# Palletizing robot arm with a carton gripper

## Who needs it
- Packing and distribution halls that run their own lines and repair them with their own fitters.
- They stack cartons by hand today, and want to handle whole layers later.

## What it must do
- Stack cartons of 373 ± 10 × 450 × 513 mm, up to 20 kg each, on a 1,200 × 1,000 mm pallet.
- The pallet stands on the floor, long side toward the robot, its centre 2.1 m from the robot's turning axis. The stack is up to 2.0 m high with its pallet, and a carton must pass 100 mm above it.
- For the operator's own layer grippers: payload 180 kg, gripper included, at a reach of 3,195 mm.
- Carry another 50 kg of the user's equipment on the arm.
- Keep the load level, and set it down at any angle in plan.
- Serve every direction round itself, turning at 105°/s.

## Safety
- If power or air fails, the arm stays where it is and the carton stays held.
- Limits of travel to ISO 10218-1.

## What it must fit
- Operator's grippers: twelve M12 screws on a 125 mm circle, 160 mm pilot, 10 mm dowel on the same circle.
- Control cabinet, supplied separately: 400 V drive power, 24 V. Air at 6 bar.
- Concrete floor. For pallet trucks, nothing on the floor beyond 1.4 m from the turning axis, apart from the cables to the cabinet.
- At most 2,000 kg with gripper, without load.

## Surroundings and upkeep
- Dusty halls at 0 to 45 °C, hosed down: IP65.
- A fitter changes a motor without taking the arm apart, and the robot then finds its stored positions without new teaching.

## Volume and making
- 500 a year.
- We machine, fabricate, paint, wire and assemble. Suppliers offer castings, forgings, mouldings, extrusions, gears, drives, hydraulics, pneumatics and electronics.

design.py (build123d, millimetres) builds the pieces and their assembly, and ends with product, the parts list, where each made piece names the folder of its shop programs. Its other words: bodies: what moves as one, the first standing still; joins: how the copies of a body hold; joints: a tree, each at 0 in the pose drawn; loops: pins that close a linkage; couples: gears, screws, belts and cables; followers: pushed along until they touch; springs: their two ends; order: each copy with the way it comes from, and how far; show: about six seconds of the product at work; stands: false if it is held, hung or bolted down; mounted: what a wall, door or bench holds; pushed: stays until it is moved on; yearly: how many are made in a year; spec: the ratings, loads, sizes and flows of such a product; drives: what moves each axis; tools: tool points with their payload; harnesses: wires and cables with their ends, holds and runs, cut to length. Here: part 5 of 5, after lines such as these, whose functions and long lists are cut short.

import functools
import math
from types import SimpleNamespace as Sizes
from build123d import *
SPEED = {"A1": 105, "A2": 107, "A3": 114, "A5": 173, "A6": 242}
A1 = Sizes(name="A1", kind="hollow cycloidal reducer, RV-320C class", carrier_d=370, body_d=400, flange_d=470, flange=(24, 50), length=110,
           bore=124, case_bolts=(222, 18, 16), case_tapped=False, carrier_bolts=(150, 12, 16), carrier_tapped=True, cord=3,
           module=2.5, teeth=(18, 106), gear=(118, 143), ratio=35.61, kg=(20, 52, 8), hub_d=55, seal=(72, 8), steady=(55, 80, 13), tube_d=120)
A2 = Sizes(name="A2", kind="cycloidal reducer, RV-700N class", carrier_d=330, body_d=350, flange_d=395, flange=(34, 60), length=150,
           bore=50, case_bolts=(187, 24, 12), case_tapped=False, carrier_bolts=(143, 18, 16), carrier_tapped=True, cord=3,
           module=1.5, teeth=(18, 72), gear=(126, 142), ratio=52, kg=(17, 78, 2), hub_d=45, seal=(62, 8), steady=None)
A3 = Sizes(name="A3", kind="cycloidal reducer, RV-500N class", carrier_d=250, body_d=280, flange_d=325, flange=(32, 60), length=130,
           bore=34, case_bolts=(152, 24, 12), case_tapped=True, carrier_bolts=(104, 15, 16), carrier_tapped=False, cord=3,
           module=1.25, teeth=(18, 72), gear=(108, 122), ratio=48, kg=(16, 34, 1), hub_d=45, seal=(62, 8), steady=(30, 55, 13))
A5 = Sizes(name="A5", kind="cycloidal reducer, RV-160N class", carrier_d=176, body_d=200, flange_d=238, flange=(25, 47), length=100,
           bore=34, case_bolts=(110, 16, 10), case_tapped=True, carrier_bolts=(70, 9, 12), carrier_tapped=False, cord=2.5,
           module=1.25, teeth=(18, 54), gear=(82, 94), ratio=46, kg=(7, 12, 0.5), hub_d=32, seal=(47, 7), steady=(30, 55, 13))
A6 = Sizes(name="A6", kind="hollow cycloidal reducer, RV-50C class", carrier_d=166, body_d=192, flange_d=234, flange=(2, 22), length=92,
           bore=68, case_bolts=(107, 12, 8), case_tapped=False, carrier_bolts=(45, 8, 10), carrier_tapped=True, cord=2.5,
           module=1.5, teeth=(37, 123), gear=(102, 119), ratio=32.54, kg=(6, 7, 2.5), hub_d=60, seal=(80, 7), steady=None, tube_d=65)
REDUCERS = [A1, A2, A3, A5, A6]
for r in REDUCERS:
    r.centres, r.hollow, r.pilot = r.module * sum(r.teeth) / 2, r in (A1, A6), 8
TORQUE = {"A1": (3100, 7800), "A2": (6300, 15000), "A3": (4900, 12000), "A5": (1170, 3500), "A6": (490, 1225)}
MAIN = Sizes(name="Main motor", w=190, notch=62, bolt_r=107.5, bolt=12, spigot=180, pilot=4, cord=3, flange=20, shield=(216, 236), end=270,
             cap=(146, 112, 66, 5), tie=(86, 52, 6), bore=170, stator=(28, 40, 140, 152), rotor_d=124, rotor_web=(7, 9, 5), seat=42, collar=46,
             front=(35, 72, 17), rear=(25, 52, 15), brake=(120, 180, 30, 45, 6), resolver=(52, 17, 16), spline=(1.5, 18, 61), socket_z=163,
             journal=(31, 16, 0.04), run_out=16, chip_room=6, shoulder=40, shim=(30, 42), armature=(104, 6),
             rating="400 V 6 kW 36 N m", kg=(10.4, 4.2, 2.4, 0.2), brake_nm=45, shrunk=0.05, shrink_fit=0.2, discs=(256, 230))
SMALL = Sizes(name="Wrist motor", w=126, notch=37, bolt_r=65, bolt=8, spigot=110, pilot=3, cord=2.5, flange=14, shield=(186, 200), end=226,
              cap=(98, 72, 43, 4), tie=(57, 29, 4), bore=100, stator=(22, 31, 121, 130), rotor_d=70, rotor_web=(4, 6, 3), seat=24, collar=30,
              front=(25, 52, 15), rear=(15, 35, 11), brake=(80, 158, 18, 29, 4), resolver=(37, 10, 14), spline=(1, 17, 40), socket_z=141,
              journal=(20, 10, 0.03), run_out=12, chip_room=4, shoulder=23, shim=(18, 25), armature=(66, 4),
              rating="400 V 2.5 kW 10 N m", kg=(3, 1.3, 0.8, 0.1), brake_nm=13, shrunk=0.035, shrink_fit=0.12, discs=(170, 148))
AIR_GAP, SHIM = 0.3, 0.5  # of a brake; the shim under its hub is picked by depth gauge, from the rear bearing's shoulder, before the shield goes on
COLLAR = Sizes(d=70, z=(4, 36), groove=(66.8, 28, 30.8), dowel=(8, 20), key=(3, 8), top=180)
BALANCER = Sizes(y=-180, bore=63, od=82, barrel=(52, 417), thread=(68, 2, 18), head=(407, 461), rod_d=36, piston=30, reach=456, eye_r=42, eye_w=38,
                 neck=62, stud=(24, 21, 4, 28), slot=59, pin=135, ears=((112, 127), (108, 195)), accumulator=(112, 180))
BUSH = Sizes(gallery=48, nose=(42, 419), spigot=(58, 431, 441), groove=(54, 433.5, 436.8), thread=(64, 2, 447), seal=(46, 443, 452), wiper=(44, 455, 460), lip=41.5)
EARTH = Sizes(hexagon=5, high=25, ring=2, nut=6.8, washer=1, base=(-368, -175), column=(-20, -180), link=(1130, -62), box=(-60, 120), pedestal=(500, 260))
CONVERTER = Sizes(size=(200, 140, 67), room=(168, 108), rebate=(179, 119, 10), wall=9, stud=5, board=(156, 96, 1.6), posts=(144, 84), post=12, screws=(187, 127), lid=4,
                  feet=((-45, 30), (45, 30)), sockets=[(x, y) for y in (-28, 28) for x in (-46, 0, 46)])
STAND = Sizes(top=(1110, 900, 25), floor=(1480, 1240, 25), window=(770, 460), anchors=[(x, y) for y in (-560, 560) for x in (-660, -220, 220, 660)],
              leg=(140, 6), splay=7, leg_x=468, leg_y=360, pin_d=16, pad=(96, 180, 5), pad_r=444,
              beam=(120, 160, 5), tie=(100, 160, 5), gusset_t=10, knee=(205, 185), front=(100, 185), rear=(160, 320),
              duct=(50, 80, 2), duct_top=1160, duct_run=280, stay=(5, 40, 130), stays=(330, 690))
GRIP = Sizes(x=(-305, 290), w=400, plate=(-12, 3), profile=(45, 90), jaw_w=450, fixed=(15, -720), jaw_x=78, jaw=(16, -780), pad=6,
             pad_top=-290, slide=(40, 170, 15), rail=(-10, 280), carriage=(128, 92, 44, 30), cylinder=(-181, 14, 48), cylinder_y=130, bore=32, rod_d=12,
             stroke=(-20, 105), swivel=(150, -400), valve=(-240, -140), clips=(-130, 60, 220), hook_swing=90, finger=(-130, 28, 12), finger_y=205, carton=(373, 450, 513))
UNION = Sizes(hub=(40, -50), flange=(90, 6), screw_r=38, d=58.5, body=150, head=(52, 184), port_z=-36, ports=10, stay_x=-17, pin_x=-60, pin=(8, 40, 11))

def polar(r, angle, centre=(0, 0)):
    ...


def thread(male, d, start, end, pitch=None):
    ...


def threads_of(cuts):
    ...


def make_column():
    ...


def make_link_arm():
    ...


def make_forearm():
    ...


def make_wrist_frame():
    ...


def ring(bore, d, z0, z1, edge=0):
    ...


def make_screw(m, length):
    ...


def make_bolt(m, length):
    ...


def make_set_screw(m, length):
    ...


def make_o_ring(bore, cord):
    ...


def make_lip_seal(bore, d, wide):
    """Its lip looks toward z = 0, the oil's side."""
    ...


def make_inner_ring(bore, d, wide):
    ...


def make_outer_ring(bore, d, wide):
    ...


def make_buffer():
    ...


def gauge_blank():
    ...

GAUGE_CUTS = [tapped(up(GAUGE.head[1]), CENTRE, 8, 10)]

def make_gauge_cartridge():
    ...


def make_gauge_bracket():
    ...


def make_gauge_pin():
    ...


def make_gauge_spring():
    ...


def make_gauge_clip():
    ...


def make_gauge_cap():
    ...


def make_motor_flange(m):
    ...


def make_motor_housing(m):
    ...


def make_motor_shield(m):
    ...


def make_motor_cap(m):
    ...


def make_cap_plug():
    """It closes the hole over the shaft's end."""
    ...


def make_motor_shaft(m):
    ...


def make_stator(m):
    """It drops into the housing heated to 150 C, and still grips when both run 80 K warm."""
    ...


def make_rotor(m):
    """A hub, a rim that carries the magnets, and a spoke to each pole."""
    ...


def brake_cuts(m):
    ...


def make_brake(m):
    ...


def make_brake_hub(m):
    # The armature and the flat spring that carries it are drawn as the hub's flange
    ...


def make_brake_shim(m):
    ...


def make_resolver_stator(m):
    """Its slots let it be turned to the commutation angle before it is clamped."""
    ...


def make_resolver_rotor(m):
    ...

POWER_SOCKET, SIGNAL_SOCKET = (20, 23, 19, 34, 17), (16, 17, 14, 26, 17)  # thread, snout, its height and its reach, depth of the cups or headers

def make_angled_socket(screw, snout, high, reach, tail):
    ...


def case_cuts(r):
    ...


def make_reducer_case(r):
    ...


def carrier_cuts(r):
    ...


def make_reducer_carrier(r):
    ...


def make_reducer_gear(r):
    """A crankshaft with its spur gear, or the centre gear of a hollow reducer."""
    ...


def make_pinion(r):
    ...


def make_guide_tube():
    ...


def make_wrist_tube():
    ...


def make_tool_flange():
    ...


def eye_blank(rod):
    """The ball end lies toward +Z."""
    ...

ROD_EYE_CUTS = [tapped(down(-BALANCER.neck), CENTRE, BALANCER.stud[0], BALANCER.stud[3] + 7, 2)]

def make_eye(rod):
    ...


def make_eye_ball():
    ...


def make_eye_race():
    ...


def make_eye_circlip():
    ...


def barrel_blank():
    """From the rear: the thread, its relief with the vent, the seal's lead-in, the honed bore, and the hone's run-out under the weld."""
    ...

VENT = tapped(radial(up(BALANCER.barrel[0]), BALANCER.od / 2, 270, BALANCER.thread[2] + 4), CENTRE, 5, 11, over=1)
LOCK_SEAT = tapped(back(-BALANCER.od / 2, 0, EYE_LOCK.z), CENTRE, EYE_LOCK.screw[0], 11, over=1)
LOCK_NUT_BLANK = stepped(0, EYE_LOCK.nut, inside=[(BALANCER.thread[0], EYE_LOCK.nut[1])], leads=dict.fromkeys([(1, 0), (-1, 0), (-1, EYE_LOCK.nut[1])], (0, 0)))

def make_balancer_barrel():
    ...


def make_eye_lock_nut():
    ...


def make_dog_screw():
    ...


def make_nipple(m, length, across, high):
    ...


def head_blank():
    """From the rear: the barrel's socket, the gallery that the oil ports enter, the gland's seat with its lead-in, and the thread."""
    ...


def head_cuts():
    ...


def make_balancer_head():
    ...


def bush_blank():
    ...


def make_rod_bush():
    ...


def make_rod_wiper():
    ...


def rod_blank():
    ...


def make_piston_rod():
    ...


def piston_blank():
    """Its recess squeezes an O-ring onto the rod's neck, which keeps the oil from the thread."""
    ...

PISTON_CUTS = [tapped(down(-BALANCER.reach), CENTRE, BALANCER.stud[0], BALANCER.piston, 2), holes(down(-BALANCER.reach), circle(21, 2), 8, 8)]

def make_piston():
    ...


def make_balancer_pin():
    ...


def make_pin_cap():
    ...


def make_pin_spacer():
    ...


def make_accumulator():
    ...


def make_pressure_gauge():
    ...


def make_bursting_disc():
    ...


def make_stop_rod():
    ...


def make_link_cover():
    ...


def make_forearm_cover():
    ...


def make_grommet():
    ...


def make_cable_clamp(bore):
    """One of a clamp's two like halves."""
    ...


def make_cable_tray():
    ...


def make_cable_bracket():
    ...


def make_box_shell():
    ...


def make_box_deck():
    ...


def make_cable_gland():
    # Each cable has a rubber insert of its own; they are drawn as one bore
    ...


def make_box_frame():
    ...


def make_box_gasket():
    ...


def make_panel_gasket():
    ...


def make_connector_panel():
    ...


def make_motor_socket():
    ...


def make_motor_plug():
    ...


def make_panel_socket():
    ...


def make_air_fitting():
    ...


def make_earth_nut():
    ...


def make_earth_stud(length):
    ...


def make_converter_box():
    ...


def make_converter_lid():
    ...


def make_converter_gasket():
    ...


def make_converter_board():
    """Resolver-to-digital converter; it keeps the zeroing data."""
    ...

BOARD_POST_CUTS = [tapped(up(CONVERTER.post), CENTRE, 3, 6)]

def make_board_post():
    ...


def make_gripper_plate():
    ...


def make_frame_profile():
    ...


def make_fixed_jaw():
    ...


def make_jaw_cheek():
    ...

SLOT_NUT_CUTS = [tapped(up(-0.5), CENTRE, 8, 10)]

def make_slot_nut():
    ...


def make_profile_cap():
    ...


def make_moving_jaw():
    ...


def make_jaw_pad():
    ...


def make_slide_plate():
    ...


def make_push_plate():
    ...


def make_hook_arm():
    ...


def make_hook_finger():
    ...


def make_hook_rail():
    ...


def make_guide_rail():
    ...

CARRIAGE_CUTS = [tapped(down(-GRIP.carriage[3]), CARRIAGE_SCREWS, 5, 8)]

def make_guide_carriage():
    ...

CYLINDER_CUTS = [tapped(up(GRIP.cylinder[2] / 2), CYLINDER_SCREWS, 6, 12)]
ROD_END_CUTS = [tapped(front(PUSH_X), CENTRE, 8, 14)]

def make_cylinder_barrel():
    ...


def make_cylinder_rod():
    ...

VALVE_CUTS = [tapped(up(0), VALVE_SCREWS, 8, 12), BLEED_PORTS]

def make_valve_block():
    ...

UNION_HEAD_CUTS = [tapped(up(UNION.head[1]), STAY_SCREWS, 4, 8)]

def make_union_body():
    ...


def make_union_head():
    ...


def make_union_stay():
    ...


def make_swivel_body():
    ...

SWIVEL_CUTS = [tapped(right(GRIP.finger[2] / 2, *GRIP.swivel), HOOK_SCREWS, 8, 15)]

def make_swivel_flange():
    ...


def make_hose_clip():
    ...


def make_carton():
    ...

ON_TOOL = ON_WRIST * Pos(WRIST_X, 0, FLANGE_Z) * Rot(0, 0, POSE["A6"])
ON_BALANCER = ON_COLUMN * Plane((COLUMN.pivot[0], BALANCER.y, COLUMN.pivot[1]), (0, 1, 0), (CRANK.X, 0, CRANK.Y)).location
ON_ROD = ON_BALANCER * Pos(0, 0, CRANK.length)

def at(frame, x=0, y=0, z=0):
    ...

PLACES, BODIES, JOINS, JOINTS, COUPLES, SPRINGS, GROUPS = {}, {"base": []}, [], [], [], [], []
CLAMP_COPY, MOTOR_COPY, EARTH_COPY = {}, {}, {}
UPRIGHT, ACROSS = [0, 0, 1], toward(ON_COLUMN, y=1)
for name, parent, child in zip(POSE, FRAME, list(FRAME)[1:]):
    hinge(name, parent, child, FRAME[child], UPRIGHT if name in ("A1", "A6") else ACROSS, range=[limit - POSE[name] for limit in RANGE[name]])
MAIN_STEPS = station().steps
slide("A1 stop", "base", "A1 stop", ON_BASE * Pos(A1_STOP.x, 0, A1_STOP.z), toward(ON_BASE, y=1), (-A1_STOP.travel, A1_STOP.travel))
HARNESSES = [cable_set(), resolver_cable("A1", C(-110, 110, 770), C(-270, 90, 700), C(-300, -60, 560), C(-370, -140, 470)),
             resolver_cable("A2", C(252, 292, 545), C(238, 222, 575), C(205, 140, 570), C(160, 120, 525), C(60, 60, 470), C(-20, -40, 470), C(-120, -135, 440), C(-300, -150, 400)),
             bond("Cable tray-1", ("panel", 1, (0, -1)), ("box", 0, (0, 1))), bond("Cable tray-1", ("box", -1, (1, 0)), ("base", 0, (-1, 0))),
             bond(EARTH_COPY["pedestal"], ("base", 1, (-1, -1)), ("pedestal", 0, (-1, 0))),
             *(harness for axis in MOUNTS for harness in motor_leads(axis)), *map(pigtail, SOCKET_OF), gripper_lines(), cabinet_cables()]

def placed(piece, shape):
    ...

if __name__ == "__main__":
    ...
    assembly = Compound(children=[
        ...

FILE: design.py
        *placed("Stop rod", make_stop_rod()),  # Stop rod
        *placed("Oil plug", make_set_screw(16, 10)),  # Oil plug
        *placed("Rotating column", make_column()),  # Rotating column
        *placed("Gauge bracket", make_gauge_bracket()),  # Gauge bracket
        *placed("Gauge cartridge", make_gauge_cartridge()),  # Gauge cartridge
        *placed("Gauge spring", make_gauge_spring()),  # Gauge spring
        *placed("Gauge pin", make_gauge_pin()),  # Gauge pin
        *placed("Gauge clip", make_gauge_clip()),  # Gauge clip
        *placed("Gauge cap", make_gauge_cap()),  # Gauge cap
        *placed("A1 reducer case", make_reducer_case(A1)),  # A1 reducer case
        *placed("A1 reducer carrier", make_reducer_carrier(A1)),  # A1 reducer carrier
        *placed("A1 reducer gear", make_reducer_gear(A1)),  # A1 reducer gear
        *placed("Earth stud", make_earth_stud(10)),  # Earth stud
        *placed("Guide tube", make_guide_tube()),  # Guide tube
        *placed("Base washer", ring(25, 44, 0, 4)),  # Base washer
        *placed("Base bolt", make_bolt(24, 65)),  # Base bolt
        *placed("Link arm", make_link_arm()),  # Link arm
        *placed("Buffer", make_buffer()),  # Buffer
        *placed("A2 reducer case", make_reducer_case(A2)),  # A2 reducer case
        *placed("A2 reducer carrier", make_reducer_carrier(A2)),  # A2 reducer carrier
        *placed("A2 reducer gear", make_reducer_gear(A2)),  # A2 reducer gear
        *placed("Link cover", make_link_cover()),  # Link cover
        *placed("Grommet", make_grommet()),  # Grommet
        *placed("Forearm", make_forearm()),  # Forearm
        *placed("A3 reducer case", make_reducer_case(A3)),  # A3 reducer case
        *placed("A3 reducer carrier", make_reducer_carrier(A3)),  # A3 reducer carrier
        *placed("A3 reducer gear", make_reducer_gear(A3)),  # A3 reducer gear
        *placed("Forearm cover", make_forearm_cover()),  # Forearm cover
        *placed("Wrist frame", make_wrist_frame()),  # Wrist frame
        *placed("A6 reducer case", make_reducer_case(A6)),  # A6 reducer case
        *placed("A6 reducer carrier", make_reducer_carrier(A6)),  # A6 reducer carrier
        *placed("A6 reducer gear", make_reducer_gear(A6)),  # A6 reducer gear
        *placed("Tool flange", make_tool_flange()),  # Tool flange
        *placed("Tube pin", ring(0, COLLAR.key[0], 0, COLLAR.key[1], 0.3)),  # Tube pin
        *placed("Carrier pin", ring(0, COLLAR.dowel[0], 0, COLLAR.dowel[1], 0.8)),  # Carrier pin
        *placed("Wrist tube", make_wrist_tube()),  # Wrist tube
        *placed("A5 reducer case", make_reducer_case(A5)),  # A5 reducer case
        *placed("A5 reducer carrier", make_reducer_carrier(A5)),  # A5 reducer carrier
        *placed("A5 reducer gear", make_reducer_gear(A5)),  # A5 reducer gear
        *placed("Main motor flange", make_motor_flange(MAIN)),  # Main motor flange
        *placed("Main motor shaft", make_motor_shaft(MAIN)),  # Main motor shaft
        *placed("Main motor rotor", make_rotor(MAIN)),  # Main motor rotor
        *placed("Main motor housing", make_motor_housing(MAIN)),  # Main motor housing
        *placed("Main motor stator", make_stator(MAIN)),  # Main motor stator
        *placed("Power socket", make_angled_socket(*POWER_SOCKET)),  # Power socket
        *placed("Main motor brake", make_brake(MAIN)),  # Main motor brake
        *placed("Main motor brake hub", make_brake_hub(MAIN)),  # Main motor brake hub
        *placed("Main motor brake shim", make_brake_shim(MAIN)),  # Main motor brake shim
        *placed("Main motor shield", make_motor_shield(MAIN)),  # Main motor shield
        *placed("Main motor resolver stator", make_resolver_stator(MAIN)),  # Main motor resolver stator
        *placed("Main motor resolver rotor", make_resolver_rotor(MAIN)),  # Main motor resolver rotor
        *placed("Main motor cap", make_motor_cap(MAIN)),  # Main motor cap
        *placed("Cap plug", make_cap_plug()),  # Cap plug
        *placed("Signal socket", make_angled_socket(*SIGNAL_SOCKET)),  # Signal socket
        *placed("A1 pinion", make_pinion(A1)),  # A1 pinion
        *placed("A2 pinion", make_pinion(A2)),  # A2 pinion
        *placed("A3 pinion", make_pinion(A3)),  # A3 pinion
        *placed("Wrist motor flange", make_motor_flange(SMALL)),  # Wrist motor flange
        *placed("Wrist motor shaft", make_motor_shaft(SMALL)),  # Wrist motor shaft
        *placed("Wrist motor rotor", make_rotor(SMALL)),  # Wrist motor rotor
        *placed("Wrist motor housing", make_motor_housing(SMALL)),  # Wrist motor housing
        *placed("Wrist motor stator", make_stator(SMALL)),  # Wrist motor stator
        *placed("Wrist motor brake", make_brake(SMALL)),  # Wrist motor brake
        *placed("Wrist motor brake hub", make_brake_hub(SMALL)),  # Wrist motor brake hub
        *placed("Wrist motor brake shim", make_brake_shim(SMALL)),  # Wrist motor brake shim
        *placed("Wrist motor shield", make_motor_shield(SMALL)),  # Wrist motor shield
        *placed("Wrist motor resolver stator", make_resolver_stator(SMALL)),  # Wrist motor resolver stator
        *placed("Wrist motor resolver rotor", make_resolver_rotor(SMALL)),  # Wrist motor resolver rotor
        *placed("Wrist motor cap", make_motor_cap(SMALL)),  # Wrist motor cap
        *placed("A5 pinion", make_pinion(A5)),  # A5 pinion
        *placed("A6 pinion", make_pinion(A6)),  # A6 pinion
        *placed("Balancer barrel", make_balancer_barrel()),  # Balancer barrel
        *placed("Balancer head", make_balancer_head()),  # Balancer head
        *placed("Rod bush", make_rod_bush()),  # Rod bush
        *placed("Rod seal", make_lip_seal(BALANCER.rod_d, BUSH.seal[0], 8)),  # Rod seal
        *placed("Rod wiper", make_rod_wiper()),  # Rod wiper
        *placed("Piston rod", make_piston_rod()),  # Piston rod
        *placed("Piston", make_piston()),  # Piston
        *placed("Piston seal", ring(BALANCER.bore - 8, BALANCER.bore + 1, *piston_blank().outside[1][1:], 1)),  # Piston seal
        *placed("Cylinder eye", make_eye(False)),  # Cylinder eye
        *placed("Eye lock nut", make_eye_lock_nut()),  # Eye lock nut
        *placed("Dog screw", make_dog_screw()),  # Dog screw
        *placed("Rod eye", make_eye(True)),  # Rod eye
        *placed("Accumulator", make_accumulator()),  # Accumulator
        *placed("Pressure gauge", make_pressure_gauge()),  # Pressure gauge
        *placed("Bursting disc", make_bursting_disc()),  # Bursting disc
        *placed("Filling coupling", make_nipple(12, 10, 17, 27)),  # Filling coupling
        *placed("Breather", make_nipple(5, 5, 8, 9)),  # Breather

        *placed("Pin spacer", make_pin_spacer()),  # Pin spacer
        *placed("Balancer pin", make_balancer_pin()),  # Balancer pin
        *placed("Pin cap", make_pin_cap()),  # Pin cap
        *placed("Flange pin", ring(0, 10, 0, 20, 1)),  # Flange pin
        *placed("Gripper plate", make_gripper_plate()),  # Gripper plate
        *placed("Frame profile", make_frame_profile()),  # Frame profile
        *placed("Cylinder barrel", make_cylinder_barrel()),  # Cylinder barrel
        *placed("Cylinder rod", make_cylinder_rod()),  # Cylinder rod
        *placed("Guide rail", make_guide_rail()),  # Guide rail
        *placed("Guide carriage", make_guide_carriage()),  # Guide carriage
        *placed("Valve block", make_valve_block()),  # Valve block
        *placed("Bleed valve", make_nipple(5, 5, 12, 21)),  # Bleed valve
        *placed("Fixed jaw", make_fixed_jaw()),  # Fixed jaw
        *placed("Slot nut", make_slot_nut()),  # Slot nut
        *placed("Jaw cheek", make_jaw_cheek()),  # Jaw cheek
        *placed("Profile cap", make_profile_cap()),  # Profile cap
        *placed("Jaw pad", make_jaw_pad()),  # Jaw pad
        *placed("Hose clip", make_hose_clip()),  # Hose clip
        *placed("Union body", make_union_body()),  # Union body
        *placed("Union head", make_union_head()),  # Union head
        *placed("Union pin", ring(0, UNION.pin[0], 0, UNION.pin[1], 0.8)),  # Union pin
        *placed("Union stay", make_union_stay()),  # Union stay
        *placed("Slide plate", make_slide_plate()),  # Slide plate
        *placed("Moving jaw", make_moving_jaw()),  # Moving jaw
        *placed("Push plate", make_push_plate()),  # Push plate
        *placed("Swivel drive", make_swivel_body()),  # Swivel drive
        *placed("Swivel flange", make_swivel_flange()),  # Swivel flange
        *placed("Hook rail", make_hook_rail()),  # Hook rail
        *placed("Hook arm", make_hook_arm()),  # Hook arm
        *placed("Hook finger", make_hook_finger()),  # Hook finger
        *placed("Cable bracket", make_cable_bracket()),  # Cable bracket
        *placed("Box shell", make_box_shell()),  # Box shell
        *placed("Box deck", make_box_deck()),  # Box deck
        *placed("Cable gland", make_cable_gland()),  # Cable gland
        *placed("Cable tray", make_cable_tray()),  # Cable tray
        *placed("Box frame", make_box_frame()),  # Box frame
        *placed("Cable clamp 38", make_cable_clamp(38)),  # Cable clamp 38
        *placed("Box gasket", make_box_gasket()),  # Box gasket
        *placed("Cable clamp 30", make_cable_clamp(30)),  # Cable clamp 30
        *placed("Cable clamp 18", make_cable_clamp(18)),  # Cable clamp 18
        *placed("Cable clamp 25", make_cable_clamp(25)),  # Cable clamp 25
        *placed("Converter box", make_converter_box()),  # Converter box
        *placed("Sealing washer", ring(8.7, 14, 0, 1)),  # Sealing washer
        *placed("Board post", make_board_post()),  # Board post
        *placed("Converter board", make_converter_board()),  # Converter board
        *placed("Converter gasket", make_converter_gasket()),  # Converter gasket
        *placed("Converter lid", make_converter_lid()),  # Converter lid
        *placed("Panel socket", make_panel_socket()),  # Panel socket
        *placed("Tool socket", make_panel_socket()),  # Tool socket
        *placed("Connector panel", make_connector_panel()),  # Connector panel
        *placed("Motor socket", make_motor_socket()),  # Motor socket
        *placed("Air fitting", make_air_fitting()),  # Air fitting
        *placed("Earth bolt", make_earth_stud(24)),  # Earth bolt
        *placed("Earth nut", make_earth_nut()),  # Earth nut
        *placed("Panel gasket", make_panel_gasket()),  # Panel gasket
        *placed("Motor plug", make_motor_plug()),  # Motor plug
        *placed("Carton", make_carton()),  # Carton
        *placed("Bearing 55x80x13 outer ring", make_outer_ring(55, 80, 13)),  # Bearing 55x80x13 outer ring
        *placed("Bearing 55x80x13 inner ring", make_inner_ring(55, 80, 13)),  # Bearing 55x80x13 inner ring
        *placed("Bearing 30x55x13 outer ring", make_outer_ring(30, 55, 13)),  # Bearing 30x55x13 outer ring
        *placed("Bearing 30x55x13 inner ring", make_inner_ring(30, 55, 13)),  # Bearing 30x55x13 inner ring
        *placed("Bearing 35x72x17 outer ring", make_outer_ring(35, 72, 17)),  # Bearing 35x72x17 outer ring
        *placed("Bearing 35x72x17 inner ring", make_inner_ring(35, 72, 17)),  # Bearing 35x72x17 inner ring
        *placed("Bearing 25x52x15 outer ring", make_outer_ring(25, 52, 15)),  # Bearing 25x52x15 outer ring
        *placed("Bearing 25x52x15 inner ring", make_inner_ring(25, 52, 15)),  # Bearing 25x52x15 inner ring
        *placed("Bearing 15x35x11 outer ring", make_outer_ring(15, 35, 11)),  # Bearing 15x35x11 outer ring
        *placed("Bearing 15x35x11 inner ring", make_inner_ring(15, 35, 11)),  # Bearing 15x35x11 inner ring
        *placed("Eye race", make_eye_race()),  # Eye race
        *placed("Eye ball", make_eye_ball()),  # Eye ball
        *placed("Eye circlip", make_eye_circlip()),  # Eye circlip
        *placed("Lip seal 55x72x8", make_lip_seal(55, 72, 8)),  # Lip seal 55x72x8
        *placed("Lip seal 45x62x8", make_lip_seal(45, 62, 8)),  # Lip seal 45x62x8
        *placed("Lip seal 120x150x12", make_lip_seal(120, 150, 12)),  # Lip seal 120x150x12
        *placed("Lip seal 32x47x7", make_lip_seal(32, 47, 7)),  # Lip seal 32x47x7
        *placed("Lip seal 60x80x7", make_lip_seal(60, 80, 7)),  # Lip seal 60x80x7
        *placed("Lip seal 65x85x8", make_lip_seal(65, 85, 8)),  # Lip seal 65x85x8
        *placed("O-ring 222x3", make_o_ring(222, 3)),  # O-ring 222x3
        *placed("O-ring 400x3", make_o_ring(400, 3)),  # O-ring 400x3
        *placed("O-ring 365x3", make_o_ring(365, 3)),  # O-ring 365x3
        *placed("O-ring 120x3", make_o_ring(120, 3)),  # O-ring 120x3
        *placed("O-ring 62x3", make_o_ring(62, 3)),  # O-ring 62x3
        *placed("O-ring 350x3", make_o_ring(350, 3)),  # O-ring 350x3
        *placed("O-ring 325x3", make_o_ring(325, 3)),  # O-ring 325x3
        *placed("O-ring 245x3", make_o_ring(245, 3)),  # O-ring 245x3
        *placed("O-ring 192x2.5", make_o_ring(192, 2.5)),  # O-ring 192x2.5
        *placed("O-ring 66.5x2", make_o_ring(66.5, 2)),  # O-ring 66.5x2
        *placed("O-ring 20.5x2.5", make_o_ring(20.5, 2.5)),  # O-ring 20.5x2.5
        *placed("O-ring 54x2.5", make_o_ring(54, 2.5)),  # O-ring 54x2.5
        *placed("O-ring 172x2.5", make_o_ring(172, 2.5)),  # O-ring 172x2.5
        *placed("O-ring 280x3", make_o_ring(280, 3)),  # O-ring 280x3
        *placed("O-ring 200x2.5", make_o_ring(200, 2.5)),  # O-ring 200x2.5
        *placed("O-ring 180x3", make_o_ring(180, 3)),  # O-ring 180x3
        *placed("O-ring 110x2.5", make_o_ring(110, 2.5)),  # O-ring 110x2.5
        *placed("Screw M16x50", make_screw(16, 50)),  # Screw M16x50
        *placed("Screw M16x55", make_screw(16, 55)),  # Screw M16x55
        *placed("Screw M6x20", make_screw(6, 20)),  # Screw M6x20
        *placed("Screw M12x45", make_screw(12, 45)),  # Screw M12x45
        *placed("Screw M6x12", make_screw(6, 12)),  # Screw M6x12
        *placed("Screw M16x80", make_screw(16, 80)),  # Screw M16x80
        *placed("Screw M8x25", make_screw(8, 25)),  # Screw M8x25
        *placed("Screw M10x25", make_screw(10, 25)),  # Screw M10x25
        *placed("Screw M12x80", make_screw(12, 80)),  # Screw M12x80
        *placed("Screw M12x150", make_screw(12, 150)),  # Screw M12x150
        *placed("Screw M10x120", make_screw(10, 120)),  # Screw M10x120
        *placed("Screw M6x35", make_screw(6, 35)),  # Screw M6x35
        *placed("Screw M5x16", make_screw(5, 16)),  # Screw M5x16
        *placed("Screw M5x20", make_screw(5, 20)),  # Screw M5x20
        *placed("Screw M5x25", make_screw(5, 25)),  # Screw M5x25
        *placed("Screw M12x40", make_screw(12, 40)),  # Screw M12x40
        *placed("Screw M4x20", make_screw(4, 20)),  # Screw M4x20
        *placed("Screw M4x30", make_screw(4, 30)),  # Screw M4x30
        *placed("Screw M12x25", make_screw(12, 25)),  # Screw M12x25
        *placed("Screw M8x30", make_screw(8, 30)),  # Screw M8x30
        *placed("Screw M6x25", make_screw(6, 25)),  # Screw M6x25
        *placed("Screw M10x35", make_screw(10, 35)),  # Screw M10x35
        *placed("Screw M4x16", make_screw(4, 16)),  # Screw M4x16
        *placed("Screw M6x16", make_screw(6, 16)),  # Screw M6x16
        *placed("Screw M6x60", make_screw(6, 60)),  # Screw M6x60
        *placed("Screw M8x16", make_screw(8, 16)),  # Screw M8x16
        *placed("Screw M6x50", make_screw(6, 50)),  # Screw M6x50
        *placed("Screw M6x45", make_screw(6, 45)),  # Screw M6x45
        *placed("Screw M6x40", make_screw(6, 40)),  # Screw M6x40
        *placed("Screw M8x20", make_screw(8, 20)),  # Screw M8x20
        *placed("Screw M3x8", make_screw(3, 8)),  # Screw M3x8
        *placed("Screw M3x6", make_screw(3, 6)),  # Screw M3x6
        *placed("Screw M4x12", make_screw(4, 12)),  # Screw M4x12
        *placed("Screw M4x8", make_screw(4, 8)),  # Screw M4x8
    ])

ORANGE, BLACK, GREY = "#e8601c paint", "#202225 paint", "#3c4048 paint"
IRON, CAST_ALU, ALU, S235, CRMO = "ductile iron", "aluminium A356", "aluminium 6061-T6", "mild steel S235", "alloy steel 42CrMo4"


def made(material, finish, *names, **words):
    return {name: {"folder": name.lower().replace(" ", "_"), "material": material, "finish": finish, **words} for name in names}


def bought(name, what, finish="steel", kg=None, cuts=(), male=(), **words):
    threads = threads_of(cuts) + [thread(True, d, (0, 0, 0), (0, 0, -length), pitch) for d, pitch, length in male]
    return {name: {"bought": what, "finish": finish, **({"grams": round(1000 * kg)} if kg else {}), **({"threads": threads} if threads else {}), **words}}


def standard_parts():
    """Screws, O-rings, lip seals and bearings, from the sizes in their names."""
    numbers = {"35x72x17": "ball bearing 6207-2Z", "25x52x15": "BEARING 6205", "15x35x11": "BEARING 6202",
               "55x80x13": "ball bearing 6911 C3", "30x55x13": "ball bearing 6006"}
    parts = {}
    for name in PLACES:
        kind, size = name.split()[0], next((word for word in name.split() if "x" in word and word[-1].isdigit()), None)
        if kind == "Screw":
            parts |= bought(name, f"ISO4762 {size}", "blackened steel")
        elif kind == "O-ring":
            parts |= bought(name, f"ORING {size}", "black rubber", material="rubber NBR")
        elif kind == "Lip":
            parts |= bought(name, f"radial shaft seal DIN 3760 {size}", "black rubber", material="rubber FKM")
        elif kind == "Bearing":
            parts |= bought(name, numbers[size])
    return parts


def motor_parts(m):
    frameless, brake = f"frameless servo motor {m.rating} with temperature sensor", f"permanent-magnet holding brake 24 V {m.brake_nm} N m"
    resolver = f"frameless resolver {m.resolver[0]} mm, 7 V 10 kHz"
    return (made(ALU, BLACK, f"{m.name} flange", f"{m.name} shield", f"{m.name} cap") | made("aluminium 6063-T6", BLACK, f"{m.name} housing")
            | made(CRMO, "steel", f"{m.name} shaft") | bought(f"{m.name} stator", frameless, "copper", m.kg[0]) | bought(f"{m.name} rotor", frameless, kg=m.kg[1])
            | bought(f"{m.name} brake", brake, kg=m.kg[2] * 0.9, cuts=brake_cuts(m)) | bought(f"{m.name} brake hub", brake, kg=m.kg[2] * 0.1)
            | bought(f"{m.name} brake shim", "shim ring DIN 988 {}x{}x{}".format(*m.shim, SHIM))
            | bought(f"{m.name} resolver stator", resolver, kg=m.kg[3] * 0.7) | bought(f"{m.name} resolver rotor", resolver, kg=m.kg[3] * 0.3))


def reducer_parts(r):
    return (bought(f"{r.name} reducer case", r.kind, BLACK if r in (A1, A2) else ORANGE, r.kg[0], case_cuts(r), material="steel")
            | bought(f"{r.name} reducer carrier", r.kind, kg=r.kg[1], cuts=carrier_cuts(r)) | bought(f"{r.name} reducer gear", r.kind, kg=r.kg[2])
            | made("case-hardening steel 16MnCr5", "steel", f"{r.name} pinion"))


def along_z(male, d, pitch, *spans):
    return [thread(male, d, (0, 0, z0), (0, 0, z1), pitch) for _, z0, z1 in spans]


AIR_CYLINDER, AIR_SWIVEL = "air cylinder 32 x 125 with position switch", "pneumatic rotary actuator 94 N m at 6 bar, with end switches"
AIR_UNION = "rotary union, one air way 10 bar, with slip ring of 12 ways 2 A"
PIECES = functools.reduce(dict.__or__, [
    made(S235, GREY, "Floor plate", "Top plate", "Foot pad", "Leg", "Beam", "Tie beam", "Knee gusset", "Front gusset", "Rear gusset", "Duct stay", "Duct riser", "Duct run"),
    made(IRON, BLACK, "Base"), made(IRON, ORANGE, "Rotating column", "Link arm"), made(CAST_ALU, ORANGE, "Forearm", "Wrist frame"),
    made(S235, BLACK, "Box shell", "Box deck", "Box frame", "Connector panel", "Union stay"), made("structural steel S355", BLACK, "Cable bracket"),
    made(S235, ORANGE, "Link cover", "Forearm cover", "Gauge bracket"), made("steel C45", "blackened steel", "Guide tube", "Wrist tube"),
    made(CRMO, "blackened steel", "Tool flange", "Stop rod", "Stop slider", "Balancer pin", "Pin cap", "Pin spacer", "Base pin", "Flat pin"),
    made("free-cutting steel 11SMnPb30", "zinc steel", "Gauge cartridge", threads=along_z(True, 12, 1.75, gauge_blank().outside[1]) + threads_of(GAUGE_CUTS)),
    made(CRMO, "blackened steel", "Gauge pin"), made("stainless steel 304", "stainless steel", "Gauge spring"), bought("Gauge clip", "DIN6799 3.2"),
    made(S235, BLACK, "Stop sleeve"), made("galvanised steel DX51D", "zinc steel", "Cable tray"),
    made("structural steel S355", BLACK, "Balancer barrel", threads=along_z(False, *BALANCER.thread[:2], barrel_blank().inside[0]) + threads_of([VENT, LOCK_SEAT])),
    made("structural steel S355", BLACK, "Balancer head", threads=along_z(False, *BUSH.thread[:2], head_blank().inside[-1]) + threads_of(head_cuts())),
    made("phosphor bronze", "phosphor bronze", "Rod bush", threads=along_z(True, *BUSH.thread[:2], bush_blank().outside[-1])),
    made("steel C45", "blackened steel", "Eye lock nut", threads=along_z(False, *BALANCER.thread[:2], *LOCK_NUT_BLANK.inside)),
    made(CRMO, BLACK, "Cylinder eye", threads=along_z(True, *BALANCER.thread[:2], eye_blank(False).outside[0])),
    made(CRMO, BLACK, "Rod eye", threads=threads_of(ROD_EYE_CUTS)), made(IRON, "cast iron", "Piston", threads=threads_of(PISTON_CUTS)),
    made(CRMO, "chrome", "Piston rod", threads=along_z(True, 24, 2, *rod_blank().outside[::4])),
    made(ALU, BLACK, "Converter box", "Converter lid"), made("FR4", "green", "Converter board"),
    made("foam", "black rubber", "Converter gasket", "Panel gasket"), made("rubber NBR", "black rubber", "Box gasket", "Jaw pad"),
    made(ALU, "aluminium", "Gripper plate", "Fixed jaw", "Jaw cheek", "Moving jaw", "Slide plate", "Push plate", "Hook arm", "Hook finger", "Hook rail"),
    made("aluminium 6063-T6", "aluminium", "Frame profile"),
    *map(motor_parts, (MAIN, SMALL)), *map(reducer_parts, REDUCERS), standard_parts(),
    # The anchors are drawn only as far as the floor
    bought("Anchor bolt", "concrete anchor bolt M20", "zinc steel"), bought("Base bolt", "ISO4017 M24x65", "zinc steel"),
    bought("Base washer", "ISO7089 M24", "zinc steel"), bought("Flange pin", "ISO2338 10x20"),
    bought("Carrier pin", "ISO2338 8x20"), bought("Tube pin", "ISO2338 3x8"), bought("Eye circlip", "circlip DIN 472 62x2", "blackened steel", material="spring steel"),
    bought("Sealing washer", "bonded sealing washer 8.7 x 14 x 1", "zinc steel"),
    bought("Filling coupling", "filling and bleeding coupling M12x1.5 with check valve, 630 bar", "zinc steel", male=[(12, 1.5, 10)]),
    bought("Breather", "sintered breather M5", "brass", male=[(5, 0.8, 5)]), bought("Duct grommet", "split grommet for tube 80 x 50", "black rubber", material="rubber NBR"),
    *(bought(name, what, "brass", threads=along_z(True, 8, 1.25, (8, 0, -length), (8, EARTH.hexagon, EARTH.high)))
      for name, what, length in (("Earth bolt", "bulkhead earth stud M8", 24), ("Earth stud", "earth stud M8", 10))),
    bought("Earth nut", "ISO4032 M8", "brass"),
    bought("Dog screw", "set screw with dog point ISO 4028 M8x10", "blackened steel", male=[(8, 1.25, 6)]), bought("Oil plug", "magnetic oil plug DIN 906 M16x1.5", "zinc steel", male=[(16, 1.5, 10)]),
    bought("Buffer", "stop buffer 36 x 30 with M10 stud", "#d8d2b8 plastic", 0.05, male=[(10, 1.5, 10)], material="TPU"),
    bought("Stop ring", "elastomer buffer ring 54 x 6", "#d8d2b8 plastic", material="TPU"), bought("Gauge cap", "protective screw plug M8", "white plastic", male=[(8, 1.25, 8)], material="LDPE"),
    *(bought(name, "sealed spherical plain bearing GE 40 UK-2RS") for name in ("Eye race", "Eye ball")),
    bought("Piston seal", "hydraulic piston seal 55x63x6, 400 bar", "black rubber", material="rubber NBR"),
    bought("Rod seal", "hydraulic rod seal 36x46x8, 400 bar", "blue plastic", material="TPU"),
    bought("Rod wiper", "rod wiper 36x44x5", "black rubber", material="rubber NBR"),
    bought("Accumulator", "diaphragm accumulator 1 l 250 bar", BLACK, 3.5, male=[(22, 1.5, 12)], material="steel"),
    bought("Pressure gauge", "pressure gauge 50, 250 bar", kg=0.15, male=[(12, 1.5, 10)]), bought("Bursting disc", "bursting disc plug 250 bar", male=[(12, 1.5, 10)]),
    bought("Power socket", "angled M23 power socket 630 V 28 A, earth contact bonded to its shell", BLACK, 0.09, male=[(20, 1.5, 12)]),
    bought("Cap plug", "sealing screw plug M16x1.5", "black plastic", male=[(16, 1.5, 6)], material="PA6"),
    bought("Signal socket", "turnable angled M17 signal socket, with JST GH headers of 6 and 2 pins at its back", BLACK, 0.05, male=[(SIGNAL_SOCKET[0], 1.5, 12)]),
    *(bought(name, f"M12 panel socket, {pins} pins", "nickel", 0.02, male=[(16, 1.5, 8)]) for name, pins in (("Panel socket", 8), ("Tool socket", 12))),
    bought("Air fitting", "bulkhead push-in air fitting 12 to 8", "nickel", male=[(16, 1.5, 14)]),
    bought("Motor socket", "heavy-duty connector 24 B, 690 V 40 A", "grey paint", 0.3), bought("Motor plug", "heavy-duty connector 24 B, 690 V 40 A", "grey paint", 0.5),
    bought("Board post", "hexagon spacer M3x12", "brass", cuts=BOARD_POST_CUTS, male=[(3, 0.5, CONVERTER.stud)]),
    *(bought(f"Cable clamp {bore}", f"split cable clamp {bore} with rubber insert", "black plastic", material="PP") for bore in (38, 30, 25, 18)),
    bought("Cable gland", "split cable entry gland IP65 with flange seal and nine inserts", "black plastic", material="PA6"),
    bought("Grommet", "split cable grommet 44", "black rubber", material="rubber NBR"), bought("Hose clip", "hose clip 13", "black plastic", material="PA6"),
    bought("Guide rail", "linear guide size 20, long carriage", kg=0.65), bought("Guide carriage", "linear guide size 20, long carriage", kg=0.39, cuts=CARRIAGE_CUTS),
    bought("Cylinder barrel", AIR_CYLINDER, "aluminium", 0.55, CYLINDER_CUTS), bought("Cylinder rod", AIR_CYLINDER, "chrome", 0.18, ROD_END_CUTS),
    bought("Swivel drive", AIR_SWIVEL, "aluminium", 3.6), bought("Swivel flange", AIR_SWIVEL, kg=0.8, cuts=SWIVEL_CUTS),
    bought("Union body", AIR_UNION, BLACK, 1.1, material="aluminium"), bought("Union head", AIR_UNION, BLACK, 0.3, UNION_HEAD_CUTS, material="aluminium"),
    bought("Union pin", "ISO2338 8x40"), bought("Slot nut", "sliding nut M8 for slot 10", "zinc steel", cuts=SLOT_NUT_CUTS),
    bought("Profile cap", "end cap for profile 45 x 90", "black plastic", material="PP"),
    bought("Valve block", "valve block, two 5/3 valves with exhaust centre, four coils 24 V 2 W, with pilot check valves, throttles, pressure switch and sensor inputs",
           "grey plastic", 0.9, VALVE_CUTS, material="aluminium"),
    bought("Bleed valve", "push-button bleed valve M5, 10 bar", "nickel", male=[(5, 0.8, 5)]),
    bought("Carton", "carton of goods", "#b98f66 paint", 18, material="card", prop=True)])


def move(seconds, a1, a2, a3, a6, **gripper_joints):
    return {"move": {"A1": a1, "A2": a2, "A3": a3, "A5": -a2 - a3, "A6": a6, **gripper_joints}, "seconds": seconds}


HOVER, SET_DOWN = (-115, 16, -11, 205), (-115, 24.9, -14.2, 205)
product = {
    "name": "Five-axis palletizing robot on a pedestal, with carton gripper",
    "yearly": 500,
    "pieces": PIECES,
    "bodies": BODIES,
    "joins": JOINS,
    "joints": JOINTS,
    "couples": COUPLES,
    "springs": SPRINGS,
    "followers": [{"joint": "A1 stop", "between": ["Stop slider-1", "Rotating column-1"], "pushed": True}],
    "loops": [{"between": ["balancer rod", "link"], "at": at(ON_ROD), "axis": ACROSS}],
    # A2's rating is its drive's alone; the counterbalance gives 6300 N m more at full reach.
    "drives": [*({"joint": axis, "by": [c.stator, c.rotor], "rated": TORQUE[axis][0], "peak": TORQUE[axis][1], "speed": SPEED[axis], "brake": True}
                 for axis, c in MOTOR_COPY.items()),
               {"joint": "jaw", "by": ["Cylinder barrel-1", "Cylinder rod-1"], "rated": 830, "peak": 830, "speed": 200},
               {"joint": "hook", "by": ["Swivel drive-1", "Swivel flange-1"], "rated": 94, "peak": 94, "speed": 180}],
    # The gripper and its carton are part of the payload; with 180 kg in all, A3 holds about 4350 N m.
    "tools": [{"on": "Tool flange-1", "at": at(ON_TOOL), "payload_kg": 180}],
    "harnesses": HARNESSES,
    "order": GROUPS + MAIN_STEPS,
    "show": [move(1, 0, -32, 4, 0), move(1.6, -115, -48, 22, 100), move(1, *HOVER), move(0.5, *HOVER, hook=GRIP.hook_swing), move(0.3, *SET_DOWN),
             move(0.4, *SET_DOWN, jaw=70), move(0.4, *SET_DOWN, jaw=0), move(0.3, *HOVER), move(0.5, *HOVER, hook=0), move(1.3, -40, -40, 10, 40), move(1, 0, 0, 0, 0)],
    "stands": False,
    "mounted": ["Floor plate-1", *(f"Anchor bolt-{k + 1}" for k in range(len(STAND.anchors)))],
    "spec": {"grams": 1817000, "volts": 400, "ip": 65, "mates": [["Tool flange-1", "PCD 125"]],
             "loads": [{"on": "Tool flange-1", "newtons": 1770, "way": [0, 0, -1]}, {"on": "Forearm-1", "newtons": 490, "way": [0, 0, -1]},
                       {"in": "Balancer barrel-1", "bar": 180}],
             "flows": [{"of": "oil", "bar": 180, "in": at(ON_BALANCER, 25, 0, BALANCER.head[0] - 20), "out": at(ON_BALANCER, *polar(*ear), BALANCER.head[0] - 10), "bore": 4}
                       for ear in BALANCER.ears]},
}
